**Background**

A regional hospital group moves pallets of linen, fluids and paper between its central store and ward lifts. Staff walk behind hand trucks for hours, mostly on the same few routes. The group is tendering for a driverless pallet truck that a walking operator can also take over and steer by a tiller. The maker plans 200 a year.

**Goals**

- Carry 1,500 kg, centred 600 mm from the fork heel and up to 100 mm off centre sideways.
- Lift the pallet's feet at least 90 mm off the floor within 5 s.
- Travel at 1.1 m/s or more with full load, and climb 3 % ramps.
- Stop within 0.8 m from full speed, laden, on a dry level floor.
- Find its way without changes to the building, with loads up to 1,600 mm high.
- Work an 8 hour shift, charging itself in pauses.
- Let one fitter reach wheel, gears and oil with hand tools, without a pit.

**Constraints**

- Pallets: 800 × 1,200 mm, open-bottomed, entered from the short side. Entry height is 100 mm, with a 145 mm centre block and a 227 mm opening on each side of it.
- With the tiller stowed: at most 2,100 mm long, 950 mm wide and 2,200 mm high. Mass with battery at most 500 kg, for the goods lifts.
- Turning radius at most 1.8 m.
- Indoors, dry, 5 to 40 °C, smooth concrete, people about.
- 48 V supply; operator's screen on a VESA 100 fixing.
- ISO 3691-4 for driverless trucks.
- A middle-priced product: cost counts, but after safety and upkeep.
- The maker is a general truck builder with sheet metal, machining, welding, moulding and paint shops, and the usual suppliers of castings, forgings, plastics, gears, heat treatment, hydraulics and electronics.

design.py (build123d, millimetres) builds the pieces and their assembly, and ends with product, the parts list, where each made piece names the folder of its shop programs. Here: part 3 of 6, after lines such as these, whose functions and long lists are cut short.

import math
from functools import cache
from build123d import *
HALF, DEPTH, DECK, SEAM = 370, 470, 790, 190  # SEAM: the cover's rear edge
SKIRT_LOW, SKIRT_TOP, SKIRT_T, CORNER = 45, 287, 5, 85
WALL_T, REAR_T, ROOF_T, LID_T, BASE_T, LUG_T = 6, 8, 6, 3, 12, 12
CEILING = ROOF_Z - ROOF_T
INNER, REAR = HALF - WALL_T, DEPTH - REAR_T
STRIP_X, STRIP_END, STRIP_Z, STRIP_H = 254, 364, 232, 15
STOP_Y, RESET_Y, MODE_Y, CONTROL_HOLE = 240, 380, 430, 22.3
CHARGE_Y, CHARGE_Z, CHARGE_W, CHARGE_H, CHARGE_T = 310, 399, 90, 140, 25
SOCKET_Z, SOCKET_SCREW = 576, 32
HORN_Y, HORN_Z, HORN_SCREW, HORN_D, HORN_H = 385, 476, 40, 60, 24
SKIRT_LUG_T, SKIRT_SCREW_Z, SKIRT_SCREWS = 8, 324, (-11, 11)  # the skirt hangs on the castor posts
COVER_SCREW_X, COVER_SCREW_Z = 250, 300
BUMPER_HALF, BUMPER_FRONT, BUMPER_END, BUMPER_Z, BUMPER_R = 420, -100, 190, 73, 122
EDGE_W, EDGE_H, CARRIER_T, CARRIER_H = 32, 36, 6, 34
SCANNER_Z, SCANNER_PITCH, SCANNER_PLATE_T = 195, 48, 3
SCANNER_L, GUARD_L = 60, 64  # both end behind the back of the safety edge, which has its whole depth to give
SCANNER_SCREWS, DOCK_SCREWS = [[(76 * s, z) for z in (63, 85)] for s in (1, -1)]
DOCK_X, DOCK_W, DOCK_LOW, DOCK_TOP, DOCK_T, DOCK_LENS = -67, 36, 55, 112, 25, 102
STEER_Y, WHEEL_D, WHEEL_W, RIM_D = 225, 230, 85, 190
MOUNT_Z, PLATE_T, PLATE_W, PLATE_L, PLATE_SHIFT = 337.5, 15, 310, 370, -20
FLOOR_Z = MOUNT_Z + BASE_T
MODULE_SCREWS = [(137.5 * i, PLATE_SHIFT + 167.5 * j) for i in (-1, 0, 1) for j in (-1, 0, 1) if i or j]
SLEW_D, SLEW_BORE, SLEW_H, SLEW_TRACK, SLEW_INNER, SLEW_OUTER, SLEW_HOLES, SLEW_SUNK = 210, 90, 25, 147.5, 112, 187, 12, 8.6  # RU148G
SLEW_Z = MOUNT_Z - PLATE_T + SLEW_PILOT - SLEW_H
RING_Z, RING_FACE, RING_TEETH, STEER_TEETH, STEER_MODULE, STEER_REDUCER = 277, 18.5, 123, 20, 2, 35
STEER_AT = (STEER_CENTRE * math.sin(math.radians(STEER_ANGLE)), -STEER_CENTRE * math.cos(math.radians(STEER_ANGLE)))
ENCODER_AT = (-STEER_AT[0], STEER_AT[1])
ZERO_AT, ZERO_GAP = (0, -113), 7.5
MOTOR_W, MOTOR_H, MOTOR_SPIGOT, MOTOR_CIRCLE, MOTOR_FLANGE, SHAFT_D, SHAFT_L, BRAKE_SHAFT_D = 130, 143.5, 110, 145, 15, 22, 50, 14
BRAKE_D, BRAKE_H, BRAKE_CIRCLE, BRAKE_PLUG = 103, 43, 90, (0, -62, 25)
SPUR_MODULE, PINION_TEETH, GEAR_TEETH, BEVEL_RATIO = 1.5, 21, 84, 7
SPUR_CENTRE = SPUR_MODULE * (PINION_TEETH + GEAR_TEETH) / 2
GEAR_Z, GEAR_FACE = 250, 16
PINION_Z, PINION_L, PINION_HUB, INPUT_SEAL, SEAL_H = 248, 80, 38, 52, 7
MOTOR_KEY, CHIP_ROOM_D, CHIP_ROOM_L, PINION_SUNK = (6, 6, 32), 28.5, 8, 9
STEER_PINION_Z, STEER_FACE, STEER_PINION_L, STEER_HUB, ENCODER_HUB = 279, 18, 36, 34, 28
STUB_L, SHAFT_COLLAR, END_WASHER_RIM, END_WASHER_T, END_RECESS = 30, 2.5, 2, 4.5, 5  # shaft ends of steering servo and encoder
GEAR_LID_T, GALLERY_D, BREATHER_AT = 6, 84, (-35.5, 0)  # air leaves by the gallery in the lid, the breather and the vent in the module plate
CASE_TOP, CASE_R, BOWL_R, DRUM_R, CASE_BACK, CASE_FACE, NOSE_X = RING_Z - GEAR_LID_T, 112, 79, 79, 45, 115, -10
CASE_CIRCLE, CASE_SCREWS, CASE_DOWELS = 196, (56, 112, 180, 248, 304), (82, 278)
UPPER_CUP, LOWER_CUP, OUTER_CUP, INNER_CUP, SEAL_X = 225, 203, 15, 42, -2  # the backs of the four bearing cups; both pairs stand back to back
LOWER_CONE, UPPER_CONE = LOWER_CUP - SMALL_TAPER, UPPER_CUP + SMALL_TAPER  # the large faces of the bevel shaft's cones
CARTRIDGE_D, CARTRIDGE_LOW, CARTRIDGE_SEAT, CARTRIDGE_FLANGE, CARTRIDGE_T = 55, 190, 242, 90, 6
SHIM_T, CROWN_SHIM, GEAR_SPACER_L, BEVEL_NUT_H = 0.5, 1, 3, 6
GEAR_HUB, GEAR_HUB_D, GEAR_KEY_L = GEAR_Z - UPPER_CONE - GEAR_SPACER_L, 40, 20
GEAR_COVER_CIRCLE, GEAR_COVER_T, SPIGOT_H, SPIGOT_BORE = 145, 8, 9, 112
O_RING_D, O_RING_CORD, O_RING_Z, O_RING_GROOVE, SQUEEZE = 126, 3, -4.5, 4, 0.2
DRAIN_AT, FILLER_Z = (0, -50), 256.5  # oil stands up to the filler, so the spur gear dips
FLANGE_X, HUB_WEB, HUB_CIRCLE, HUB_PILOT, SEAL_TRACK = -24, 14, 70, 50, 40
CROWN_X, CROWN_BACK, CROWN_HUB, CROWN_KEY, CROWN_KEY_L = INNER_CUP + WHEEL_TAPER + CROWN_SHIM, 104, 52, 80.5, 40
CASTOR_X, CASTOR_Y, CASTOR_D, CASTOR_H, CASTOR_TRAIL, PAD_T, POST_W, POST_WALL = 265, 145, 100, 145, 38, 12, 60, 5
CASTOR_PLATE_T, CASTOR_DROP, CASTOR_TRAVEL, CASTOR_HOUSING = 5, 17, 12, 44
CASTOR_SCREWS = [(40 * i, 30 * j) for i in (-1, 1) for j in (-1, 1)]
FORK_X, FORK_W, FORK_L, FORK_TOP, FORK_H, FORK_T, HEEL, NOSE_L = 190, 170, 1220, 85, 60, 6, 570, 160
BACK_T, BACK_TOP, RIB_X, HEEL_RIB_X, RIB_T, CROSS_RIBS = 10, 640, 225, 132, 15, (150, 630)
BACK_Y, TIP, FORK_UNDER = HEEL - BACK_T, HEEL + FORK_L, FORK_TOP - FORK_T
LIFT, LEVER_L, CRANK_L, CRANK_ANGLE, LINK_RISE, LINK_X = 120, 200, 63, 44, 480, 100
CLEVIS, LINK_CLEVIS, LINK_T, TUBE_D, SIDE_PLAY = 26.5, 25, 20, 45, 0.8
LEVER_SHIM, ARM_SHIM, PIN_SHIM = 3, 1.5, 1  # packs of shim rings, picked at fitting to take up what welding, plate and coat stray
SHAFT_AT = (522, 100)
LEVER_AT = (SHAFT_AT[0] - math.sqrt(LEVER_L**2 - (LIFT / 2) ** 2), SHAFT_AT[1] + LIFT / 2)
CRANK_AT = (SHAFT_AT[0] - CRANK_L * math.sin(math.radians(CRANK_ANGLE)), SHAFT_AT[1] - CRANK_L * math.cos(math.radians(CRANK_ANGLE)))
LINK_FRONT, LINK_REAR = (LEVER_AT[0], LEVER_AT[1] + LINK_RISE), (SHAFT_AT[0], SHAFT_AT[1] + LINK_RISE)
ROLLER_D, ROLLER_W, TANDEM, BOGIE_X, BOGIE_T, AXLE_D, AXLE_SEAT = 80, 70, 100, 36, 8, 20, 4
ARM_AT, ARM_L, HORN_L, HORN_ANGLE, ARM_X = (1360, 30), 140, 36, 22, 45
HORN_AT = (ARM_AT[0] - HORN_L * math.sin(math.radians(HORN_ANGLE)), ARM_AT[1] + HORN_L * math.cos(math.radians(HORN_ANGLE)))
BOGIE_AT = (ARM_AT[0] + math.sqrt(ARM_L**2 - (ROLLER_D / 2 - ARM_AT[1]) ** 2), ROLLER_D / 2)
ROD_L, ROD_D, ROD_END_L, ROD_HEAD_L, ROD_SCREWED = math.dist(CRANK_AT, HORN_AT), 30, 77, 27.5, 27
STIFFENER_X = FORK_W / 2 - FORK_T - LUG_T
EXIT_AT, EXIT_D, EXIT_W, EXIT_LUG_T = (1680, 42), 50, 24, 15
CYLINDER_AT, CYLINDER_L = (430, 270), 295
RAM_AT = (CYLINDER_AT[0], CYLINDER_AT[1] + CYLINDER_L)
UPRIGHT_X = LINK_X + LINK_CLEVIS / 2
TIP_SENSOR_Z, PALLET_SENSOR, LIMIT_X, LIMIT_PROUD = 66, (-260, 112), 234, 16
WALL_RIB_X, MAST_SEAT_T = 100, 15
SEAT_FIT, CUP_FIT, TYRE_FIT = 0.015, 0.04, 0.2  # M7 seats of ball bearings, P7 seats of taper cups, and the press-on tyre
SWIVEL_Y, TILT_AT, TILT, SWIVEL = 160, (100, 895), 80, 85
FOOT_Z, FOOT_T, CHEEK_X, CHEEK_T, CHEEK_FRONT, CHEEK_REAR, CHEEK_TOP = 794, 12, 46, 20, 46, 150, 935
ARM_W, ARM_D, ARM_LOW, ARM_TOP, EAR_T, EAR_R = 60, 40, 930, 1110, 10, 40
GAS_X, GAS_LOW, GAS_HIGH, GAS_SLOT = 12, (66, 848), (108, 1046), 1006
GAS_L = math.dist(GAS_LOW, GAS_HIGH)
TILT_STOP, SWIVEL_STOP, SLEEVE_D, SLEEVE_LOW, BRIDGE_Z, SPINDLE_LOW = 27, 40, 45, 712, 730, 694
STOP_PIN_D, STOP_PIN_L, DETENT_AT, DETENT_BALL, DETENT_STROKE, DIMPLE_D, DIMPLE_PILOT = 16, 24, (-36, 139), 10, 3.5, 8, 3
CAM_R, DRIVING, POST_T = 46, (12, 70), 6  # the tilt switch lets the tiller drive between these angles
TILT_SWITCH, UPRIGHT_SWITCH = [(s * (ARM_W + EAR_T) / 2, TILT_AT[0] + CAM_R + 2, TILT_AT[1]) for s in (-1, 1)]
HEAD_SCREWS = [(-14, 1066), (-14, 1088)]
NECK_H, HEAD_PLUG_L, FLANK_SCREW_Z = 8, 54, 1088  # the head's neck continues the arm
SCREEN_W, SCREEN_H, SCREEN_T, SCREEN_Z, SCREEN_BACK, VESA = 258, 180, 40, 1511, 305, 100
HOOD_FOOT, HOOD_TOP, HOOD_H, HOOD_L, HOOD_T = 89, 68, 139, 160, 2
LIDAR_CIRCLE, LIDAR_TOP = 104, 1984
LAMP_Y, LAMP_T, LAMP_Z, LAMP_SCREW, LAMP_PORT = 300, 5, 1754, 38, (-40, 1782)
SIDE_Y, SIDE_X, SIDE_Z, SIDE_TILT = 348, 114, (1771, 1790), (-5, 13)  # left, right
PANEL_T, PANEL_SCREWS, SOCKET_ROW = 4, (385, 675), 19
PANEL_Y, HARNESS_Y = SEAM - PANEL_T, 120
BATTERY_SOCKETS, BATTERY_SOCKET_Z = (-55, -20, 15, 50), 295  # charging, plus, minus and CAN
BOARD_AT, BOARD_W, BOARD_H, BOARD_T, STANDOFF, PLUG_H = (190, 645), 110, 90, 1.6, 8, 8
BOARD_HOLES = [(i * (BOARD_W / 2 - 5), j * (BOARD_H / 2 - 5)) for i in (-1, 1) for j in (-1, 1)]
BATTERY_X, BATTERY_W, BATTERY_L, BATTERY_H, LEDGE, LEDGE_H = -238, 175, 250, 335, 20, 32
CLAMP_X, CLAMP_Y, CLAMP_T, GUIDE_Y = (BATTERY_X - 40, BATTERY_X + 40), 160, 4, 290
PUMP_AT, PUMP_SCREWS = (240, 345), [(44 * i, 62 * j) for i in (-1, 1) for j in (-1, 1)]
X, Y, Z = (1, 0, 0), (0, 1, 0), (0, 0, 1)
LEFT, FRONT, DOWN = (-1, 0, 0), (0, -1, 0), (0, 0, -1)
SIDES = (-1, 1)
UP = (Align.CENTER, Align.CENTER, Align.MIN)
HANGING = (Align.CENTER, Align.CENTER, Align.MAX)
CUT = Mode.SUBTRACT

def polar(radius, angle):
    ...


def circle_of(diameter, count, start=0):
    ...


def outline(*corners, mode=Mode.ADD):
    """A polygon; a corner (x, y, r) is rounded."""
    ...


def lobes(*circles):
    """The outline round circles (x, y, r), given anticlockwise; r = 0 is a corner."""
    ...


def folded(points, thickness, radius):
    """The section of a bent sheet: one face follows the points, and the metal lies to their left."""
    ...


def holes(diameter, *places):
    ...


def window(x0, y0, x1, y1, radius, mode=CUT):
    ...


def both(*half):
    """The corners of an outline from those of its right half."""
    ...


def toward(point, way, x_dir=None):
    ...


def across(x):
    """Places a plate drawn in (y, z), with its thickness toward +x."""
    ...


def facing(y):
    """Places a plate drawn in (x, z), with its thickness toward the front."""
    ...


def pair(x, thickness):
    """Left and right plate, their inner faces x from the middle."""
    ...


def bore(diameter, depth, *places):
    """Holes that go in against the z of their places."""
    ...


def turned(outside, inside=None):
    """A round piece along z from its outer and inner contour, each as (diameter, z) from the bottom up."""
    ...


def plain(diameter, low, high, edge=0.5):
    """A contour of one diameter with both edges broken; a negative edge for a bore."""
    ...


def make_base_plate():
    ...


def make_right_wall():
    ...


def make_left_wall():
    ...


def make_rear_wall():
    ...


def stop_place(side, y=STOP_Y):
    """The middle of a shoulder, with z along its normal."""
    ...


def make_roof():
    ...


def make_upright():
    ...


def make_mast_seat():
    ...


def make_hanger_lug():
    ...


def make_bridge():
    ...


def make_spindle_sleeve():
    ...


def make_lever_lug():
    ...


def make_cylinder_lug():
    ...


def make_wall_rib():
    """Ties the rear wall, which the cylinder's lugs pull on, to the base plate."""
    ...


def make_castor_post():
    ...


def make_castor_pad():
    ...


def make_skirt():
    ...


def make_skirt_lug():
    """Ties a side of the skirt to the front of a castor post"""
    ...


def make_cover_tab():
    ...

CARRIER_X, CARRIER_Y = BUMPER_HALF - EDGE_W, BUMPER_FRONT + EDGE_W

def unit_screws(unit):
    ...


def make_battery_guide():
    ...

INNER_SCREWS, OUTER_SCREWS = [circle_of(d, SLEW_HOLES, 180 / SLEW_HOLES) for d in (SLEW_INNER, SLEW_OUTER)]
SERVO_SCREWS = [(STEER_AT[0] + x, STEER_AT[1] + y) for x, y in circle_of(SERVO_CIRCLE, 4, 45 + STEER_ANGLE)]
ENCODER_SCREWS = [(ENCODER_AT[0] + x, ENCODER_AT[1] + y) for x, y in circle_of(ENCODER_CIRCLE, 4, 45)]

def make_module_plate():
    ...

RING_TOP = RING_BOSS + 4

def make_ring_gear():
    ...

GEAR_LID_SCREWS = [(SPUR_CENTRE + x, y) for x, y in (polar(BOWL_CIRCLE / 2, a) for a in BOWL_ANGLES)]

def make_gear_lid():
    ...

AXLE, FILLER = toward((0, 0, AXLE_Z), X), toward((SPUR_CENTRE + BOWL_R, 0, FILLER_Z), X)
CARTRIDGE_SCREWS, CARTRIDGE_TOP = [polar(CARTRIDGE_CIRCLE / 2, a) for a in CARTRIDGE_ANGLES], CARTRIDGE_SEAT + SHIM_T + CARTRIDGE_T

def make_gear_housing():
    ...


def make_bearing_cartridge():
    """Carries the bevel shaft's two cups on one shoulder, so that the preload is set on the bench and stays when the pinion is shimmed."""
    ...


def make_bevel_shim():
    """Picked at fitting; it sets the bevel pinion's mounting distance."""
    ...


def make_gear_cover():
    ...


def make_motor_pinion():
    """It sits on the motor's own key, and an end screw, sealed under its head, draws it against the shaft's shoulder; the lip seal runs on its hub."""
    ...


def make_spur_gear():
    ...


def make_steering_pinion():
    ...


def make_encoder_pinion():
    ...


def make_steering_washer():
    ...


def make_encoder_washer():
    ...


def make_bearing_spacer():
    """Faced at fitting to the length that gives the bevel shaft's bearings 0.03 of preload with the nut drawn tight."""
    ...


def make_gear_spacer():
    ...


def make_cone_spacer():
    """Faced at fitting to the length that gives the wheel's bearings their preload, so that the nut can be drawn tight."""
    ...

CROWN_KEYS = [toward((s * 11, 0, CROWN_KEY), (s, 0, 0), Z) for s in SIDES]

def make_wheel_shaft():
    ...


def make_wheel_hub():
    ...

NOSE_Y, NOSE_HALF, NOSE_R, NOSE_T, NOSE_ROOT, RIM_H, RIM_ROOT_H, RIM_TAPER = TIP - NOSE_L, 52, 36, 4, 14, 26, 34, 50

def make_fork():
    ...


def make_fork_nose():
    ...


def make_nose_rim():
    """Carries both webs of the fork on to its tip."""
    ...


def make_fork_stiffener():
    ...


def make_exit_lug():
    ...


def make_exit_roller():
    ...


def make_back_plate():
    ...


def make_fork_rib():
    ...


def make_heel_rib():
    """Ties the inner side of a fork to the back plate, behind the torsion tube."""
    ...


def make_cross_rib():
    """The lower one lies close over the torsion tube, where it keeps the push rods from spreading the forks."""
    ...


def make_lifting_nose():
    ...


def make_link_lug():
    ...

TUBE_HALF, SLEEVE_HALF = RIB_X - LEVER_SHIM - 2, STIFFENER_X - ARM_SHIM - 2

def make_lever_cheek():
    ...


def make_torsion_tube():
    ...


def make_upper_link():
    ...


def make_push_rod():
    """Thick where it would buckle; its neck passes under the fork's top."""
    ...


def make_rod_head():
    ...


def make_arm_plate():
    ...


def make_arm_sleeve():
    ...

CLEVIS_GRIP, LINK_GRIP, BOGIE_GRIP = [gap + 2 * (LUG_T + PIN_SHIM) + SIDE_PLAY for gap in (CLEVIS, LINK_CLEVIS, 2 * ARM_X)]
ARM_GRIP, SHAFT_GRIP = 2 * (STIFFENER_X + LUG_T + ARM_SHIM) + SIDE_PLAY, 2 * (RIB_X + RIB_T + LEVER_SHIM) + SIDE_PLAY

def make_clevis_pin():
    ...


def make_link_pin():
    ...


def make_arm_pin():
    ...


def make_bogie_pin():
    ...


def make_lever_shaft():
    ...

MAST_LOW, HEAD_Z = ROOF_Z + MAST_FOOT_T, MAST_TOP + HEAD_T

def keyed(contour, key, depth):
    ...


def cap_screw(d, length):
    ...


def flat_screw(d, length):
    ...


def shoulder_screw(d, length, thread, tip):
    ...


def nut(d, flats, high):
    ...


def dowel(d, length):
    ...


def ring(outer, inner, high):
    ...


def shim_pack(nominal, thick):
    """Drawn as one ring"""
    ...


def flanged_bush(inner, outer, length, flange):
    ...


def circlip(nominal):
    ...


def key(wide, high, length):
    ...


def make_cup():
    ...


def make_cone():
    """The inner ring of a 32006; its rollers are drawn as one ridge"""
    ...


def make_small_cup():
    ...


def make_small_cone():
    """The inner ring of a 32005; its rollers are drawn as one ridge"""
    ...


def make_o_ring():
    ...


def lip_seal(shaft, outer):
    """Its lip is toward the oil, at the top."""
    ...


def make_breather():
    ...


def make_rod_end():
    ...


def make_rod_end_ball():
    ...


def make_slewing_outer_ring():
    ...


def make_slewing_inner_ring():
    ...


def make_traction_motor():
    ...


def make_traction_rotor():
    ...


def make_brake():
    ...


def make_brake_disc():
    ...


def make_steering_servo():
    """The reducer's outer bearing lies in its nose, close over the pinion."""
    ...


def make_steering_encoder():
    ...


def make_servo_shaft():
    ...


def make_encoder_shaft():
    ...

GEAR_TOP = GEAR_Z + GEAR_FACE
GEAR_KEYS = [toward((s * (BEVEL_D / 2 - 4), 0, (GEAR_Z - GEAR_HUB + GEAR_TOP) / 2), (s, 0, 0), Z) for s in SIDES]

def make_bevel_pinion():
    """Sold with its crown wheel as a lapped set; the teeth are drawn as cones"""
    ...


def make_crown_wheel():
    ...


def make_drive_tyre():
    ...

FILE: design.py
def make_load_roller():
    w, seat = ROLLER_W / 2, 47 - SEAT_FIT  # 6204
    return turned(plain(ROLLER_D, -w, w, 2), [(seat, -w), (seat, 14 - w), (41, 14 - w), (41, w - 14), (seat, w - 14), (seat, w)])


CASTOR_AXLE = toward((0, CASTOR_TRAIL, CASTOR_D / 2 + CASTOR_DROP - CASTOR_H), X)


def make_castor_plate():
    with BuildPart() as plate:
        with BuildSketch():
            RectangleRounded(100, 85, 8)
            holes(9, *CASTOR_SCREWS)
        extrude(amount=-CASTOR_PLATE_T)
        add(turned(plain(CASTOR_HOUSING, -1, 85, 1)))  # spring housing
        add(turned([(30.1, -CASTOR_PLATE_T), (30.1, 40), (36, 40), (36, 48 + CASTOR_TRAVEL)]), mode=CUT)
    return plate.part


def make_castor_plunger():
    """King pin, upper race, ram and collar; the unit's spring bears on the collar."""
    return turned([(14, -19), (18, -15.7), (12, -15.7), (12, -7.8), (58, -7.8), (46, -3), (30, -3), (30, 40 + CASTOR_DROP), (35.9, 40 + CASTOR_DROP),
                   (35.9, 48 + CASTOR_DROP)])


def make_castor_fork():
    with BuildPart() as fork:
        with BuildSketch(Plane.XZ):
            folded(both((24.5, -100), (24.5, -13)), 2.5, 4)
        extrude(amount=70, both=True)
        with BuildSketch(Plane.YZ):
            lobes((CASTOR_TRAIL, CASTOR_AXLE.position.Z, 13), (32, -12, 0), (-32, -12, 0), (-32, -19, 0))
        extrude(amount=30, both=True, mode=Mode.INTERSECT)
        add(turned([(64, -13), (58, -8)]))
        Cylinder(6.1, 40, mode=CUT)
        with Locations(CASTOR_AXLE):
            add(turned([(17, -31), (17, -24), (10, -24), (10, 24), (17, 24), (17, 31)]))
    return fork.part


def make_castor_wheel():
    with BuildPart() as wheel:
        with Locations(CASTOR_AXLE):
            add(turned([(22, -21.8), (22, -8), (68, -8), (74, -16), *plain(CASTOR_D, -16, 16, 3), (74, 16), (68, 8), (22, 8), (22, 21.8)], [(10.2, -21.8), (10.2, 21.8)]))
    return wheel.part


def cylinder_eye(z, way):
    with BuildPart() as eye:
        with Locations(toward((0, 0, z), X)):
            Cylinder(20, 25)
        with Locations((0, 0, z + way * 13)):
            Box(25, 25, 26)
        with Locations(toward((0, 0, z), X)):
            Cylinder(10.05, 25, mode=CUT)
    return eye.part


PISTON_LOW, PISTON_H, PORT_Z = 42, 32, 46


def make_cylinder_barrel():
    with BuildPart() as barrel:
        front, head = CYLINDER_L - 36, PISTON_LOW + PISTON_H + LIFT
        add(turned(plain(50, 24, front, 2), [(0, 24), (0, PISTON_LOW), (40, PISTON_LOW), (40, head), (25.1, head), (25.1, front)]))
        add(cylinder_eye(0, 1))
        with Locations(toward((22, 0, PORT_Z), X)):
            Cylinder(10.5, 40, align=UP)  # G1/4 port with its burst valve and elbow
        with Locations((52, 0, PORT_Z)):
            Cylinder(9, 45, align=UP)
    return barrel.part


def make_cylinder_ram():
    with BuildPart() as ram:
        add(turned([(39.9, PISTON_LOW), (39.9, PISTON_LOW + PISTON_H), (25, PISTON_LOW + PISTON_H), (25, CYLINDER_L - 24)]))
        add(cylinder_eye(CYLINDER_L, -1))
    return ram.part


PUMP_PORT = 165


def make_power_pack():
    with BuildPart() as pack:
        with BuildSketch():
            RectangleRounded(150, 150, 10)
            holes(9, *PUMP_SCREWS)
        extrude(amount=8)
        add(turned([(124, 8), (124, 128), (108, 140)]))  # tank
        with Locations((0, 0, PUMP_PORT)):
            Box(104, 104, 50)  # valve block
        add(turned([(100, 190), (100, 318), (88, 330)]))  # motor
        with Locations(toward((-52, 0, PUMP_PORT), LEFT)):
            Cylinder(10, 24, align=UP)  # G1/4 outlet
        with Locations(toward((0, -52, PUMP_PORT), FRONT)):
            Cylinder(18, 50, align=UP)  # lowering valve
        with Locations((0, -60, 280)):
            Box(44, 30, 50)  # start relay
        with Locations(*[(42, 42 * s, PUMP_PORT + 25) for s in SIDES]):
            Cylinder(8, 22, align=UP)  # knob for lowering by hand, and the relief valve's screw
        with Locations((0, 70, 0)):
            add(turned([(26, 96), (26, 380), (34, 380), (34, 398), (30, 400)]))  # filler neck with its dipstick cap, under the right lid
    return pack.part


def gas_eye(z, way):
    with BuildPart() as eye:
        with Locations(toward((0, 0, z), X)):
            Cylinder(6, 6)
        with Locations((0, 0, z + way * 8.5)):
            Box(6, 9, 17)
        with Locations(toward((0, 0, z), X)):
            Cylinder(3.05, 6, mode=CUT)
    return eye.part


def make_gas_spring_tube():
    with BuildPart() as tube:
        add(turned(plain(15, 16, 116, 2), [(0, 16), (0, 22), (6.2, 22), (6.2, 116)]))
        add(gas_eye(0, 1))
    return tube.part


def make_gas_spring_rod():
    with BuildPart() as rod:
        add(turned([(6, 92), (6, GAS_L - 22), (10, GAS_L - 22), (10, GAS_L - 16)]))
        add(gas_eye(GAS_L, -1))
    return rod.part


# Bought controls, sensors and lamps


def sockets(unit):
    """The place of each socket, from the middle of its unit."""
    rows = [row.split(", ") for row in unit[5]]
    return {name: ((unit[2] - 22) * ((i + 0.5) / len(row) - 0.5), SOCKET_ROW * ((len(rows) - 1) / 2 - j)) for j, row in enumerate(rows) for i, name in enumerate(row)}


def electric_unit(unit, fins=0):
    """A case on a base with two screw holes, and rows of sockets on its face, one for each lead."""
    x, z, w, h, deep, rows = unit
    band = len(rows) * SOCKET_ROW / 2 + 2
    with BuildPart() as case:
        with BuildSketch():
            RectangleRounded(w, h, 3)
            holes(4.5, *[(a - x, b - z) for a, b in unit_screws(unit)])
        extrude(amount=3)
        with BuildSketch():
            RectangleRounded(w - 22, h, 3)
        extrude(amount=deep - 8)
        with Locations(*[(a, b, deep - 8) for a, b in sockets(unit).values()]):
            Box(min(16, (w - 22) * len(rows) / len(sockets(unit)) - 3), 16, 8, align=UP)
        if fins:
            with Locations(*[(0, s * (band + h / 2) / 2, deep - 8) for s in SIDES]):
                with GridLocations((w - 30) / fins, 0, fins, 1):
                    Box(4, h / 2 - band, 10, mode=CUT)
    return case.part

def make_battery():
    with BuildPart() as battery:
        with BuildSketch():
            RectangleRounded(BATTERY_W, BATTERY_L, 6)
        extrude(amount=BATTERY_H)
        with Locations((0, -BATTERY_L / 2 - LEDGE / 2, 0)):
            Box(BATTERY_W - 12, LEDGE, LEDGE_H, align=UP)
        with Locations(*[(x, -BATTERY_L / 2, BATTERY_SOCKET_Z) for x in BATTERY_SOCKETS]):
            Box(24, 28, 24)
        with BuildSketch(Plane.XZ.offset(BATTERY_L / 2 + 14)):
            with Locations((0, 170)):
                RectangleRounded(120, 16, 6)  # grip
        extrude(amount=-14)
    return battery.part


def make_isolator():
    with BuildPart() as isolator:
        with Locations((0, 0, -ROOF_T - LID_T)):
            Box(42, 42, 48, align=HANGING)
        add(turned([(22, -ROOF_T - LID_T), (22, 8), (10, 8), (10, 30)]))
    return isolator.part


def make_isolator_knob():
    """It turns with the isolator's spindle, which is drawn fixed"""
    with BuildPart() as knob:
        add(turned([(30, 10), (30, 17), (46, 19), (46, 32), (38, 39), (20, 42)], [(10, 10), (10, 30), (0, 30), (0, 42)]))
        with Locations(*[(x, y, 31) for x, y in circle_of(56, 6)]):
            Cylinder(7, 28, mode=CUT)
    return knob.part


def make_stop_body():
    return turned([(22, -13), (22, 0), (56, 0), (56, 2), (38, 4), (34, 13)], [(0, -13), (0, 6), (18.2, 6), (18.2, 13)])


def make_stop_head():
    with BuildPart() as head:
        add(turned([(18, 11), (18, 18), (40, 18), (40, 37)]))
        fillet(head.edges().group_by(Axis.Z)[-1], 5)
    return head.part


def make_stop_contacts():
    with BuildPart() as contacts:
        add(turned([(29, -13), (29, -ROOF_T)], [(22, -13), (22, -ROOF_T)]))  # fixing collar
        with Locations((0, 0, -13)):
            Box(29, 29, 6, align=HANGING)
            Box(38, 20, 34, align=HANGING)
    return contacts.part


BEZEL_H, CORE_D = 9, 18


def make_control_bezel():
    """Of the reset button and of the mode switch."""
    return turned([(22, -13), (22, 0), (30, 0), (30, BEZEL_H - 3), (26, BEZEL_H)], [(0, -13), (0, -8), (CORE_D + 0.2, -8), (CORE_D + 0.2, BEZEL_H)])


def make_reset_cap():
    return turned(plain(CORE_D, -4, BEZEL_H))


def make_mode_barrel():
    """The lock's barrel, with its key drawn out."""
    with BuildPart() as barrel:
        add(turned(plain(CORE_D, -7.9, BEZEL_H)))
        with Locations((0, 0, BEZEL_H)):
            Box(8, 2, 14, align=HANGING, mode=CUT)
    return barrel.part


HORN_HOLES = [toward((s * HORN_SCREW, 0, 0), DOWN) for s in SIDES]


def make_horn():
    """Its mouth lies against the wall"""
    with BuildPart() as horn:
        with BuildSketch():
            SlotOverall(2 * HORN_SCREW + 16, 16)
        extrude(amount=8)
        add(turned([(HORN_D, 0), (HORN_D, HORN_H - 4), (HORN_D - 8, HORN_H)]))
        bore(42, 6, toward((0, 0, 0), DOWN))
        bore(6, 8, *HORN_HOLES)
    return horn.part


def make_docking_sensor():
    with BuildPart() as sensor:
        with BuildSketch():
            window(DOCK_X - DOCK_W / 2, DOCK_LOW, DOCK_X + DOCK_W / 2, DOCK_TOP, 3, Mode.ADD)
            holes(5.5, *DOCK_SCREWS)
        extrude(amount=DOCK_T)
        for s in SIDES:
            with Locations((DOCK_X + s * DOCK_W / 4, DOCK_LENS, DOCK_T)):
                add(turned([(15, 0), (15, 2)], [(0, 0), (0, 1.2), (11, 0.5), (11, 2)]))  # sender and receiver
    return sensor.part


def make_charging_socket():
    with BuildPart() as socket:
        with BuildSketch():
            RectangleRounded(56, 82, 8)
            holes(5.5, (0, -SOCKET_SCREW), (0, SOCKET_SCREW))
        extrude(amount=9)
        add(turned([(40, -30), (40, 0), (48, 0), (48, 12), (45, 14)]))
    return socket.part


def make_barrel_sensor():
    return turned([(7, -58), (7, -50), (12, -50), (12, -0.5), (11, 0)])


SENSOR_SCREW = toward((0, -29, 6), FRONT)


def make_angle_sensor():
    with BuildPart() as sensor:
        add(turned(plain(58, -17, 12, 1), [(43, -17), (43, 0), (SLEEVE_D + 0.1, 0), (SLEEVE_D + 0.1, 12)]))
        bore(4, 8, SENSOR_SCREW)
    return sensor.part


def make_safety_edge():
    with BuildPart() as edge:
        with BuildLine() as path:
            FilletPolyline((-CARRIER_X, BUMPER_END), (-CARRIER_X, CARRIER_Y), (CARRIER_X, CARRIER_Y), (CARRIER_X, BUMPER_END), radius=BUMPER_R - EDGE_W)
        with BuildSketch(Plane.XZ.offset(-BUMPER_END)):
            with Locations((-CARRIER_X, 0)):
                outline((0, -EDGE_H / 2 + 3), (0, EDGE_H / 2 - 3), (-7, EDGE_H / 2 - 3), (-7, EDGE_H / 2), (-EDGE_W, EDGE_H / 2, 17), (-EDGE_W, -EDGE_H / 2, 17),
                        (-7, -EDGE_H / 2), (-7, -EDGE_H / 2 + 3))
        sweep(path=path.wire())
    return edge.part


def make_amber_strip():
    with BuildPart() as strip:
        with BuildSketch():
            folded([(STRIP_X, -3), (HALF + 3, -3), (HALF + 3, SEAM)], 3, CORNER)
        extrude(amount=STRIP_H / 2, both=True)
        with BuildSketch(Plane.XZ):
            window(STRIP_X + 0.1, -STRIP_H / 2 - 0.1, STRIP_END, STRIP_H / 2 + 0.1, 6, Mode.ADD)
        extrude(amount=CORNER, both=True, mode=Mode.INTERSECT)
    return strip.part


def make_low_scanner():
    with BuildPart() as scanner:
        with BuildSketch(Plane.XY.offset(-25)):
            with Locations((0, -SCANNER_L / 2)):
                RectangleRounded(72, SCANNER_L, 4)
        extrude(amount=50)
        chamfer(scanner.edges().group_by(Axis.Z)[-1], 2)
        with Locations((0, -SCANNER_L / 2, 0)):
            add(turned([(40, -79), (44, -74), (52, -36), (58, -34), (58, -25)]))
        with BuildSketch(Plane.XZ.offset(SCANNER_L)):
            RectangleRounded(28, 16, 3)
        extrude(amount=-2, mode=CUT)
        bore(5, 10, *[toward((s * SCANNER_PITCH / 2, 0, 0), Y) for s in SIDES])
    return scanner.part


def make_scanner_display():
    with BuildPart() as display:
        with BuildSketch(Plane.XZ.offset(SCANNER_L - 0.5)):
            RectangleRounded(28, 16, 3)
        extrude(amount=-1.5)
    return display.part


def make_lidar():
    with BuildPart() as lidar:
        top, hood = LIDAR_TOP - HEAD_Z, HOOD_H
        add(turned([(116, 0), (116, 8), (80, 8), (80, hood - 8), (90, hood - 4), (90, hood + 3), (84, hood + 7), (66, hood + 8), (88, top - 4), (90, top - 4),
                    (90, top - 1), (86, top)]))
        bore(5, 8, *[(x, y, 8) for x, y in circle_of(LIDAR_CIRCLE, 4, 45)])
    return lidar.part


def side_scanner_slab(low, high):
    with BuildPart() as slab:
        with BuildSketch(Plane.XY.offset(low)):
            with Locations((49, -12)):
                RectangleRounded(68, 66, 16)
        extrude(amount=high - low)
        fillet(slab.edges().group_by(Axis.Z)[0 if low < 0 else -1], 7)
    return slab.part


def make_side_scanner():
    with BuildPart() as scanner:
        add(side_scanner_slab(-16, 2))
        with Locations((51, -12, 0)):
            add(turned([(34, -24), (42, -22), (46, -16)]))  # optics
        with BuildSketch(Plane.XZ.offset(2)):
            lobes((0, 0, 8), (22, -10, 0), (15, 2, 0))
            holes(6, (0, 0))
        extrude(amount=10)
        for y, way in ((-45, FRONT), (21, Y)):
            face = Plane((49, y, -4), x_dir=X, z_dir=way)
            with BuildSketch(face.offset(1)):
                SlotOverall(42, 11.5)  # rim
            extrude(amount=-3)
            with BuildSketch(face):
                SlotOverall(36, 7)  # window
            extrude(amount=1.5, both=True, mode=CUT)
    return scanner.part


def make_side_scanner_cap():
    with BuildPart() as cap:
        add(side_scanner_slab(2, 18))
        with BuildSketch(Plane.XZ.offset(45)):
            with Locations((54, 14.5)):
                SlotOverall(26, 2.4)  # vent
        extrude(amount=-4, mode=CUT)
        with Locations((51, -12, 18)):
            Cone(4, 2.5, 3, align=UP)  # status light
    return cap.part


BEAM = toward((0, -57, -12), (0, *polar(1, 235)))  # the blue lamp's lens, from its foot


def make_blue_lamp():
    with BuildPart() as lamp:
        with Locations(BEAM):
            add(turned([(44, -46), (54, -40), (56, -8), (62, -6), (62, 0)], [(0, -46), (0, -3), (54, -3), (54, 0)]))
        with BuildSketch(Plane.XZ):
            SlotOverall(2 * LAMP_SCREW + 16, 16)
            holes(5.5, (-LAMP_SCREW, 0), (LAMP_SCREW, 0))
        extrude(amount=3)
        with Locations((0, -14, 2)):
            Box(24, 26, 12)
    return lamp.part


def make_blue_lens():
    with BuildPart() as lens:
        with Locations(BEAM):
            add(turned([(54, -3), (54, 1), (42, 4), (20, 6)]))
    return lens.part


def make_screen():
    with BuildPart() as screen:
        with BuildSketch():
            RectangleRounded(SCREEN_W - 24, SCREEN_H - 24, 8)
        extrude(amount=SCREEN_T - 10)
        with BuildSketch(Plane.XY.offset(SCREEN_T)):
            RectangleRounded(SCREEN_W, SCREEN_H, 7)
        extrude(amount=-10)
        with BuildSketch(Plane.XY.offset(SCREEN_T)):
            RectangleRounded(SCREEN_W - 9, SCREEN_H - 9, 3)
        extrude(amount=-2, mode=CUT)
        bore(4, 9, *[toward((i * VESA / 2, j * VESA / 2, 0), DOWN) for i in SIDES for j in SIDES])
    return screen.part


def make_screen_bezel():
    with BuildPart() as bezel:
        with BuildSketch(Plane.XY.offset(SCREEN_T)):
            RectangleRounded(SCREEN_W - 9, SCREEN_H - 9, 3)
            Rectangle(219, 139, mode=CUT)
        extrude(amount=-2)
    return bezel.part


def make_screen_panel():
    with BuildPart() as panel:
        with Locations((0, 0, SCREEN_T - 1)):
            Box(219, 139, 2)
    return panel.part


# The tiller head, a bought unit, drawn from the top of the arm

GRIP_D, GRIP_Z, COLUMN_W, COLUMN_D, COLUMN_H, WING_T, COLUMN_SEAM = 33, 196, 86, 56, 244, 34, 215
BELLY_STROKE, BELLY_STEM = 3, (60, 24, 18)
BELLY_Z = COLUMN_H + BELLY_STROKE
HEAD_KEYS = [(20 * s, z) for s in SIDES for z in (160, 138)] + [(0, 108)]  # lift and lower for each hand, and the horn
SHELL_SCREWS = [toward((s * x, -deep, z), FRONT) for x, z, deep in ((138, 80, WING_T / 2 + 1), (22, 231, COLUMN_D / 2)) for s in SIDES]
CHIN_SCREWS = [toward((s * 11, 4 - COLUMN_D / 2, 0), DOWN) for s in SIDES]
PLUG_HOLES = [*[toward((x, ARM_D / 2 - 3.2, z - ARM_TOP), Y) for x, z in HEAD_SCREWS], toward((ARM_W / 2 - 3.2, 0, FLANK_SCREW_Z - ARM_TOP), X)]


def tiller_wings():
    with BuildPart() as wings:
        with BuildSketch(Plane.XZ):
            outline(*both((30, 18, 300), (148, 33, 60), (180, 84, 12), (56, 148, 40), (30, 190, 9)))
        extrude(amount=WING_T / 2 + 1, both=True)
        fillet(wings.edges().filter_by(Axis.Y, reverse=True), 8)
    return wings.part


def tiller_grip():
    with BuildPart() as grip:
        with BuildLine(Plane.XZ) as path:
            Spline((77, GRIP_Z), (135, GRIP_Z - 1), (176, GRIP_Z - 12), (194, 152), (185, 110), (163, 72), (140, 54), tangents=[(1, 0), (-1, -0.6)])
        with BuildSketch(Plane.YZ.offset(77)):
            with Locations((0, GRIP_Z)):
                Circle(GRIP_D / 2)
        sweep(path=path.wire())
    return grip.part


def make_tiller_head():
    with BuildPart() as head:
        with BuildSketch(Plane.XZ):
            outline(*both((40, 0, 8), (COLUMN_W / 2, 60), (COLUMN_W / 2, 205), (41, COLUMN_H)))
        extrude(amount=COLUMN_D / 2, both=True)
        add([tiller_wings(), tiller_grip(), mirror(tiller_grip(), Plane.YZ, mode=Mode.PRIVATE)])
        with Locations(toward((0, 0, GRIP_Z), X)):
            Cylinder(6.1, 170, mode=CUT)  # for the throttles' axle
        with BuildSketch():
            RectangleRounded(ARM_W, ARM_D, 5)
        extrude(amount=-NECK_H)
        chamfer(head.edges().group_by(Axis.Z)[0], 1)  # seam
        with BuildSketch():
            RectangleRounded(ARM_W - 6.4, ARM_D - 6.4, 3)
        extrude(amount=-HEAD_PLUG_L)  # plug in the arm
        bore(6, 14, *PLUG_HOLES)
        bore(4, 12, *SHELL_SCREWS, *CHIN_SCREWS)
        with Locations((0, -COLUMN_D / 2, COLUMN_SEAM)):
            Box(COLUMN_W, 2, 1.2, mode=CUT)
        with Locations((0, 0, COLUMN_H)):
            Box(BELLY_STEM[0] + 0.4, BELLY_STEM[1] + 0.4, BELLY_STEM[2], align=HANGING, mode=CUT)
        with BuildSketch(Plane.XZ.offset(-COLUMN_D / 2)):
            with Locations(*HEAD_KEYS):
                RectangleRounded(28, 16, 5)  # the keys are drawn fixed
        extrude(amount=-3)
    return head.part


def make_tiller_lid():
    with BuildPart() as lid:
        with BuildSketch(Plane.XZ.offset(COLUMN_D / 2)):
            outline(*both((42, 1, 10), (47, 100, 900), (42, 192, 10)))
        extrude(amount=12)
        fillet(lid.edges().group_by(Axis.Y)[0], 7)
    return lid.part


def make_belly_button():
    with BuildPart() as button:
        with BuildSketch(Plane.XZ):
            outline(*both((41, BELLY_Z), (41, BELLY_Z + 29, 11), (18, BELLY_Z + 35, 60)))
        extrude(amount=COLUMN_D / 2, both=True)
        fillet([e for e in button.edges().filter_by(Axis.Y, reverse=True) if e.center().Z > BELLY_Z + 1], 9)
        with Locations((0, 0, BELLY_Z)):
            Box(*BELLY_STEM, align=HANGING)
    return button.part


def make_throttle():
    """Two thumb wings on one axle."""
    with BuildPart() as throttle:
        with BuildSketch(Plane.XZ):
            outline((45, -28, 4), (70, -22, 8), (75, 20, 4), (93, 26, 5), (91, 43, 5), (50, 38, 8))
        extrude(amount=21, both=True)
        fillet(throttle.edges().filter_by(Axis.Y, reverse=True), 3.5)
        mirror(about=Plane.YZ)
        with Locations(toward((0, 0, 0), X)):
            Cylinder(6, 168)
    return throttle.part


# Places

MODULE = Pos(0, STEER_Y, 0)
ROTOR = MODULE * Rot(0, 0, 180 / PINION_TEETH)
BEVEL = MODULE * Pos(SPUR_CENTRE, 0, 0)
WHEEL = MODULE * AXLE
FORKS = [s * FORK_X for s in SIDES]
CASTORS = [Pos(s * CASTOR_X, CASTOR_Y, CASTOR_H) for s in SIDES]
CASTOR_FORKS = [place * Pos(0, 0, -CASTOR_DROP) for place in CASTORS]
ROD_WAY = (0, HORN_AT[0] - CRANK_AT[0], HORN_AT[1] - CRANK_AT[1])
RODS = [toward((x, *CRANK_AT), ROD_WAY, X) for x in FORKS]
ROLLERS = [(x, BOGIE_AT[0] + s * TANDEM / 2, BOGIE_AT[1]) for x in FORKS for s in SIDES]
LEVER_LUG_X = FORK_X - CLEVIS / 2 + 2.25 + LINK_T / 2
CYLINDER = Pos(0, *CYLINDER_AT)
GAS_WAY = (0, GAS_LOW[0] - GAS_HIGH[0], GAS_LOW[1] - GAS_HIGH[1])
GAS_SPRING = toward((GAS_X, *GAS_HIGH), GAS_WAY, X)
GRIPS = Pos(0, TILT_AT[0], ARM_TOP)
SCREEN = Pos(0, 0, SCREEN_Z) * facing(SCREEN_BACK)
CHARGER = toward((-HALF, CHARGE_Y, CHARGE_Z), LEFT)
SOCKET = toward((-HALF, CHARGE_Y, SOCKET_Z), LEFT)
HORN = toward((-INNER, HORN_Y, HORN_Z), X)
RESET, MODE = stop_place(1, RESET_Y), stop_place(1, MODE_Y)
SKIRT_LUG_Y = CASTOR_Y - POST_W / 2 - SKIRT_LUG_T / 2
LOW_SCANNER = Pos(0, -SCANNER_PLATE_T, SCANNER_Z)
BLUE_LAMP = Pos(0, LAMP_Y, LAMP_Z)
SIDE_SCANNERS = [Pos(s * SIDE_X, SIDE_Y, z) * Rot(0, 0, 90 - 90 * s) * Rot(0, -tilt, 0) for s, z, tilt in zip(SIDES, SIDE_Z, SIDE_TILT)]
BATTERY = Pos(BATTERY_X, REAR - BATTERY_L / 2, FLOOR_Z)
DETENT_Z, BALL_Z = FOOT_Z - 1, FOOT_Z + DIMPLE_D / 2 - DETENT_BALL / math.sqrt(2)
BALL_IN = DETENT_Z + DETENT_STROKE - DETENT_BALL / 2 - BALL_Z  # how far the dimple holds the ball in
# Sensors: the middle of the face, the way it looks, and how far behind it the nut begins
SWITCHES = [((ZERO_AT[0], STEER_Y + ZERO_AT[1], RING_Z + RING_FACE + ZERO_GAP), DOWN, MOUNT_Z - RING_Z - RING_FACE - ZERO_GAP),  # steering zero
            *[((LIMIT_X, DEPTH + LIMIT_PROUD, SHAFT_AT[1] + z), Y, REAR_T + LIMIT_PROUD) for z in (0, LIFT)],  # lift limits, which see a fork rib
            *[(at, FRONT, SWIVEL_Y + POST_T - at[1]) for at in (TILT_SWITCH, UPRIGHT_SWITCH)]]
OPTICS = [((PALLET_SENSOR[0], HEEL, PALLET_SENSOR[1]), Y, BACK_T), *[((x, TIP - 2, TIP_SENSOR_Z), Y, NOSE_T) for x in FORKS]]


def ends(point, half):
    """Two places on a crosswise axis, looking outward."""
    return [toward((point[0] + s * half, *point[1:]), (s, 0, 0)) for s in SIDES]


def meshing(at):
    """The place of a steering pinion, turned to mesh with the ring gear."""
    angle = math.degrees(math.atan2(at[1], at[0]))
    return MODULE * Pos(*at) * Rot(0, 0, (angle * (1 + RING_TEETH / STEER_TEETH) + 180) % (360 / STEER_TEETH) + 180 / STEER_TEETH)


def on_panel(x, z, out=0):
    return Pos(x, 0, z) * facing(PANEL_Y - out)


if __name__ == "__main__":
    pinions = [meshing(STEER_AT), meshing(ENCODER_AT)]
    recesses = [p * toward((0, 0, STEER_PINION_Z + END_RECESS), DOWN) for p in pinions]
    clevis_pins = [*[(x, *at) for at in (LEVER_AT, CRANK_AT) for x in FORKS], (0, *CYLINDER_AT), (0, *RAM_AT)]
    link_pins = [(s * LINK_X, *at) for at in (LINK_FRONT, LINK_REAR) for s in SIDES]
    bogie_pins, rod_pins = [[(x, *at) for x in FORKS] for at in (BOGIE_AT, HORN_AT)]
    tapers = [WHEEL * toward((0, 0, OUTER_CUP), DOWN), WHEEL * Pos(0, 0, INNER_CUP)]
    small_tapers = [BEVEL * toward((0, 0, LOWER_CUP), DOWN), BEVEL * Pos(0, 0, UPPER_CUP)]
    board_holes = [(BOARD_AT[0] + x, BOARD_AT[1] + z) for x, z in BOARD_HOLES]
    flipped = [Rot(0, 180, 0), Pos()]
    assembly = Compound(children=[
        # Drive frame
        Pos(0, 0, MOUNT_Z) * make_base_plate(),  # Base plate-1
        across(-HALF) * make_left_wall(),  # Left wall-1
        across(INNER) * make_right_wall(),  # Right wall-1
        facing(DEPTH) * make_rear_wall(),  # Rear wall-1
        Pos() * make_roof(),  # Roof-1
        *[p * make_upright() for p in pair(UPRIGHT_X, LUG_T)],  # Upright
        Pos(0, 0, CEILING - MAST_SEAT_T) * make_mast_seat(),  # Mast seat-1
        *[p * make_hanger_lug() for p in pair(UPRIGHT_X - LINK_CLEVIS - LUG_T, LUG_T)],  # Hanger lug
        Pos(0, SWIVEL_Y, BRIDGE_Z) * make_bridge(),  # Bridge-1
        Pos(0, SWIVEL_Y, 0) * make_spindle_sleeve(),  # Spindle sleeve-1
        *[p * make_lever_lug() for p in pair(LEVER_LUG_X - LINK_T / 2, LINK_T)],  # Lever lug
        *[p * make_cylinder_lug() for p in pair(CLEVIS / 2, LUG_T)],  # Cylinder lug
        *[p * make_wall_rib() for p in pair(WALL_RIB_X, LUG_T)],  # Wall rib
        *[p * Pos(0, 0, PAD_T) * make_castor_post() for p in CASTORS],  # Castor post
        Pos() * make_skirt(),  # Skirt-1
        *[Pos(s * COVER_SCREW_X, 0, COVER_SCREW_Z) * facing(2 * SKIRT_T) * make_cover_tab() for s in SIDES],  # Cover tab
        *[Pos(0, SKIRT_LUG_Y, 0) * Rot(0, 0, 90 - 90 * s) * facing(0) * make_skirt_lug() for s in SIDES],  # Skirt lug
        *[toward((s * CASTOR_X + x, SKIRT_LUG_Y - SKIRT_LUG_T / 2, SKIRT_SCREW_Z), FRONT) * cap_screw(8, 16) for s in SIDES for x in SKIRT_SCREWS],  # Skirt screw
        *[Pos(BATTERY_X, GUIDE_Y, FLOOR_Z) * p * make_battery_guide() for p in pair(BATTERY_W / 2 + 0.3, LUG_T)],  # Battery guide
        # Castors
        *[p * make_castor_pad() for p in CASTORS],  # Castor pad
        *[p * make_castor_plate() for p in CASTORS],  # Castor plate
        *[p * make_castor_plunger() for p in CASTOR_FORKS],  # Castor plunger
        *[p * make_castor_fork() for p in CASTOR_FORKS],  # Castor fork
        *[p * make_castor_wheel() for p in CASTOR_FORKS],  # Castor wheel
        *[p * toward((x, y, -CASTOR_PLATE_T), DOWN) * cap_screw(8, 16) for p in CASTORS for x, y in CASTOR_SCREWS],  # Castor screw
        # Drive module: what stands still
        MODULE * Pos(0, 0, MOUNT_Z - PLATE_T) * make_module_plate(),  # Module plate-1
        *[MODULE * Pos(x, y, FLOOR_Z) * cap_screw(12, 25) for x, y in MODULE_SCREWS],  # Module screw
        MODULE * Pos(0, 0, SLEW_Z) * make_slewing_outer_ring(),  # Slewing outer ring-1
        *[MODULE * toward((x, y, SLEW_Z + SLEW_SUNK), DOWN) * cap_screw(8, 25) for x, y in OUTER_SCREWS],  # Outer ring screw
        MODULE * Pos(0, 0, MOUNT_Z) * make_traction_motor(),  # Traction motor-1
        *[MODULE * Pos(x, y, MOUNT_Z + MOTOR_FLANGE) * cap_screw(8, 25) for x, y in circle_of(MOTOR_CIRCLE, 4, 45)],  # Motor screw
        MODULE * Pos(0, 0, MOUNT_Z + MOTOR_H) * make_brake(),  # Brake-1
        *[MODULE * Pos(x, y, MOUNT_Z + MOTOR_H + BRAKE_H) * cap_screw(5, 50) for x, y in circle_of(BRAKE_CIRCLE, 3, 90)],  # Brake screw
        MODULE * Pos(*STEER_AT, MOUNT_Z) * make_steering_servo(),  # Steering servo-1
        MODULE * Pos(*ENCODER_AT, MOUNT_Z) * make_steering_encoder(),  # Steering encoder-1
        *[MODULE * toward((x, y, MOUNT_Z - PLATE_T), DOWN) * cap_screw(6, 25) for x, y in SERVO_SCREWS],  # Servo screw
        *[MODULE * toward((x, y, MOUNT_Z - PLATE_T), DOWN) * cap_screw(5, 25) for x, y in ENCODER_SCREWS],  # Encoder screw
        # Steering gears
        pinions[0] * Pos(0, 0, MOUNT_Z) * make_servo_shaft(),  # Servo shaft-1
        pinions[1] * Pos(0, 0, MOUNT_Z) * make_encoder_shaft(),  # Encoder shaft-1
        pinions[0] * Pos(0, 0, STEER_PINION_Z) * make_steering_pinion(),  # Steering pinion-1
        pinions[1] * Pos(0, 0, STEER_PINION_Z) * make_encoder_pinion(),  # Encoder pinion-1
        recesses[0] * make_steering_washer(),  # Steering washer-1
        recesses[1] * make_encoder_washer(),  # Encoder washer-1
        recesses[0] * Pos(0, 0, END_WASHER_T) * flat_screw(6, 20),  # Steering pinion screw-1
        recesses[1] * Pos(0, 0, END_WASHER_T) * flat_screw(5, 16),  # Encoder pinion screw-1
        MODULE * Pos(0, 0, SLEW_Z) * make_slewing_inner_ring(),  # Slewing inner ring-1
        *[MODULE * Pos(x, y, SLEW_Z + SLEW_H - SLEW_SUNK) * cap_screw(8, 30) for x, y in INNER_SCREWS],  # Inner ring screw
        MODULE * Pos(0, 0, RING_Z) * make_ring_gear(),  # Ring gear-1
        MODULE * Pos(*ZERO_AT, RING_Z + RING_FACE) * cap_screw(6, 12),  # Zero flag-1
        # Gearbox
        MODULE * Pos(0, 0, CASE_TOP) * make_gear_lid(),  # Gear lid-1
        *[MODULE * Pos(x, y, RING_Z) * flat_screw(6, 16) for x, y in GEAR_LID_SCREWS],  # Gear lid screw
        MODULE * make_gear_housing(),  # Gear housing-1
        *[MODULE * Pos(*polar(CASE_CIRCLE / 2, a), RING_Z + 8) * cap_screw(10, 30) for a in CASE_SCREWS],  # Housing screw
        *[MODULE * Pos(*polar(CASE_CIRCLE / 2, a), CASE_TOP - 14) * dowel(10, 30) for a in CASE_DOWELS],  # Housing dowel
        ROTOR * Pos(0, 0, MOUNT_Z) * make_traction_rotor(),  # Traction rotor-1
        ROTOR * Pos(0, 0, MOUNT_Z + MOTOR_H) * make_brake_disc(),  # Brake disc-1
        ROTOR * Pos(0, 0, PINION_Z) * make_motor_pinion(),  # Motor pinion-1
        ROTOR * toward((0, 0, PINION_Z + PINION_SUNK), DOWN) * cap_screw(8, 45),  # Motor pinion screw-1
        MODULE * toward((0, 0, RING_Z + RING_TOP), DOWN) * lip_seal(PINION_HUB, INPUT_SEAL),  # Input seal-1
        MODULE * Pos(*BREATHER_AT, RING_Z + RING_TOP) * make_breather(),  # Breather-1
        BEVEL * make_bevel_pinion(),  # Bevel pinion-1
        *[p * make_small_cone() for p in small_tapers],  # Bevel bearing inner
        *[p * make_small_cup() for p in small_tapers],  # Bevel bearing outer
        BEVEL * Pos(0, 0, LOWER_CUP) * make_bearing_spacer(),  # Bearing spacer-1
        BEVEL * make_bearing_cartridge(),  # Bearing cartridge-1
        BEVEL * Pos(0, 0, CARTRIDGE_SEAT) * make_bevel_shim(),  # Bevel shim-1
        *[BEVEL * Pos(x, y, CARTRIDGE_TOP) * flat_screw(6, 20) for x, y in CARTRIDGE_SCREWS],  # Cartridge screw
        BEVEL * Pos(0, 0, UPPER_CONE) * make_gear_spacer(),  # Gear spacer-1
        *[BEVEL * p * key(8, 7, GEAR_KEY_L) for p in GEAR_KEYS],  # Gear key
        BEVEL * Pos(0, 0, GEAR_Z) * make_spur_gear(),  # Spur gear-1

        BEVEL * Pos(0, 0, GEAR_TOP) * nut(20, 30, BEVEL_NUT_H),  # Bevel nut-1
        WHEEL * make_wheel_shaft(),  # Wheel shaft-1
        WHEEL * Pos(0, 0, NOSE_X) * lip_seal(SEAL_TRACK, 62),  # Shaft seal-1
        *[p * make_cup() for p in tapers],  # Taper bearing cup
        *[p * make_cone() for p in tapers],  # Taper bearing cone
        WHEEL * Pos(0, 0, OUTER_CUP) * make_cone_spacer(),  # Cone spacer-1
        WHEEL * Pos(0, 0, CROWN_X - CROWN_SHIM) * ring(42, 30, CROWN_SHIM),  # Crown shim-1
        *[WHEEL * p * key(8, 7, CROWN_KEY_L) for p in CROWN_KEYS],  # Crown key
        WHEEL * make_crown_wheel(),  # Crown wheel-1
        WHEEL * Pos(0, 0, CROWN_BACK) * nut(30, 41, 7),  # Shaft nut-1
        WHEEL * Pos(0, 0, CASE_FACE) * make_gear_cover(),  # Gear cover-1
        WHEEL * Pos(0, 0, CASE_FACE + O_RING_Z) * make_o_ring(),  # Cover seal-1
        *[WHEEL * Pos(x, y, CASE_FACE + GEAR_COVER_T) * flat_screw(6, 16) for x, y in circle_of(GEAR_COVER_CIRCLE, 6)],  # Gear cover screw
        *[p * keyed(plain(10, -8, 0, 0.6), 5, 4) for p in (WHEEL * Pos(*DRAIN_AT, CASE_FACE + GEAR_COVER_T), MODULE * FILLER)],  # Oil plug
        WHEEL * make_wheel_hub(),  # Wheel hub-1
        WHEEL * make_drive_tyre(),  # Drive tyre-1
        *[WHEEL * toward((x, y, FLANGE_X - HUB_WEB), DOWN) * cap_screw(10, 25) for x, y in circle_of(HUB_CIRCLE, 6)],  # Wheel screw
        # Fork frame
        *[Pos(x, 0, 0) * make_fork() for x in FORKS],  # Fork
        *[Pos(x, NOSE_Y, FORK_UNDER) * make_fork_nose() for x in FORKS],  # Fork nose
        *[Pos(x, NOSE_Y, FORK_UNDER) * make_nose_rim() for x in FORKS],  # Nose rim
        *[Pos(x, 0, 0) * p * make_fork_stiffener() for x in FORKS for p in pair(STIFFENER_X, LUG_T)],  # Fork stiffener
        *[p * make_exit_lug() for p in pair(FORK_X - EXIT_W / 2 - 1 - EXIT_LUG_T, EXIT_LUG_T)],  # Exit lug
        facing(HEEL) * make_back_plate(),  # Back plate-1
        *[p * make_fork_rib() for p in pair(RIB_X, RIB_T)],  # Fork rib
        *[p * make_heel_rib() for p in pair(HEEL_RIB_X, RIB_T)],  # Heel rib
        *[Pos(0, 0, z) * make_cross_rib() for z in CROSS_RIBS],  # Cross rib
        *[p * make_lifting_nose() for p in pair(CLEVIS / 2, LUG_T)],  # Lifting nose
        *[Pos(s * LINK_X, 0, 0) * p * make_link_lug() for s in SIDES for p in pair(LINK_CLEVIS / 2, LUG_T)],  # Link lug
        *[p * make_exit_roller() for p in ends((0, *EXIT_AT), FORK_X - EXIT_W / 2 - 0.5)],  # Exit roller
        *[p * shoulder_screw(12, 25, 10, 16) for p in ends((0, *EXIT_AT), FORK_X - EXIT_W / 2 - 1)],  # Exit roller screw
        # Lift linkage
        *[Pos(x, 0, 0) * p * make_lever_cheek() for x in FORKS for p in pair(CLEVIS / 2, LUG_T)],  # Lever cheek
        toward((0, *SHAFT_AT), X) * make_torsion_tube(),  # Torsion tube-1
        *[p * flanged_bush(25, 28, 21.5, 35) for p in ends((0, *SHAFT_AT), TUBE_HALF)],  # Tube bush
        toward((0, *SHAFT_AT), X) * make_lever_shaft(),  # Lever shaft-1
        *[p * shim_pack(25, LEVER_SHIM) for x in (RIB_X - LEVER_SHIM, RIB_X + RIB_T) for p in ends((0, *SHAFT_AT), x)],  # Lever shim
        *[p * circlip(25) for p in ends((0, *SHAFT_AT), SHAFT_GRIP / 2)],  # Lever shaft circlip
        *[p * flanged_bush(20, 23, 11.5, 30) for s in SIDES for p in ends((s * LEVER_LUG_X, *LEVER_AT), LINK_T / 2)],  # Lug bush
        *[toward((s * LINK_X - LINK_T / 2, *LINK_FRONT), X, (0, LINK_REAR[0] - LINK_FRONT[0], -LIFT / 2)) * make_upper_link() for s in SIDES],  # Upper link
        *[p * flanged_bush(20, 23, 11.5, 30) for s in SIDES for at in (LINK_FRONT, LINK_REAR) for p in ends((s * LINK_X, *at), LINK_T / 2)],  # Link bush
        *[toward(at, X) * make_link_pin() for at in link_pins],  # Link pin
        *[p * shim_pack(20, PIN_SHIM) for at in link_pins for p in ends(at, LINK_CLEVIS / 2 + LUG_T)],  # Link shim
        *[p * circlip(20) for at in link_pins for p in ends(at, LINK_GRIP / 2)],  # Link circlip
        *[toward(at, X) * make_clevis_pin() for at in clevis_pins],  # Clevis pin
        *[p * shim_pack(20, PIN_SHIM) for at in clevis_pins for p in ends(at, CLEVIS / 2 + LUG_T)],  # Clevis shim
        *[p * circlip(20) for at in clevis_pins for p in ends(at, CLEVIS_GRIP / 2)],  # Clevis circlip
        CYLINDER * make_cylinder_barrel(),  # Cylinder barrel-1
        CYLINDER * make_cylinder_ram(),  # Cylinder ram-1
        *[p * make_rod_end() for p in RODS],  # Rod end
        *[p * make_rod_end_ball() for p in RODS],  # Rod end ball
        *[p * Pos(0, 0, ROD_END_L) * nut(20, 30, 10) for p in RODS],  # Jam nut
        *[p * Pos(0, 0, ROD_END_L - ROD_SCREWED) * make_push_rod() for p in RODS],  # Push rod
        *[toward((x, *HORN_AT), X, ROD_WAY) * make_rod_head() for x in FORKS],  # Rod head
        *[p * ring(20, 18, 15) for x in FORKS for p in ends((x, *HORN_AT), ARM_X - 15.5)],  # Rod bush
        *[Pos(x, 0, 0) * p * make_arm_plate() for x in FORKS for p in pair(ARM_X, LUG_T)],  # Arm plate
        *[toward((x, *ARM_AT), X) * make_arm_sleeve() for x in FORKS],  # Arm sleeve
        *[p * flanged_bush(20, 23, 21.5, 30) for x in FORKS for p in ends((x, *ARM_AT), SLEEVE_HALF)],  # Arm bush
        *[toward((x, *ARM_AT), X) * make_arm_pin() for x in FORKS],  # Arm pin
        *[p * shim_pack(20, ARM_SHIM) for half in (STIFFENER_X - ARM_SHIM, STIFFENER_X + LUG_T) for x in FORKS for p in ends((x, *ARM_AT), half)],  # Arm shim
        *[p * circlip(20) for x in FORKS for p in ends((x, *ARM_AT), ARM_GRIP / 2)],  # Arm circlip
        *[toward(at, X) * make_bogie_pin() for at in bogie_pins],  # Bogie pin
        *[p * shim_pack(16, PIN_SHIM) for at in bogie_pins for p in ends(at, ARM_X + LUG_T)],  # Bogie shim
        *[p * circlip(16) for at in bogie_pins for p in ends(at, BOGIE_GRIP / 2)],  # Bogie circlip
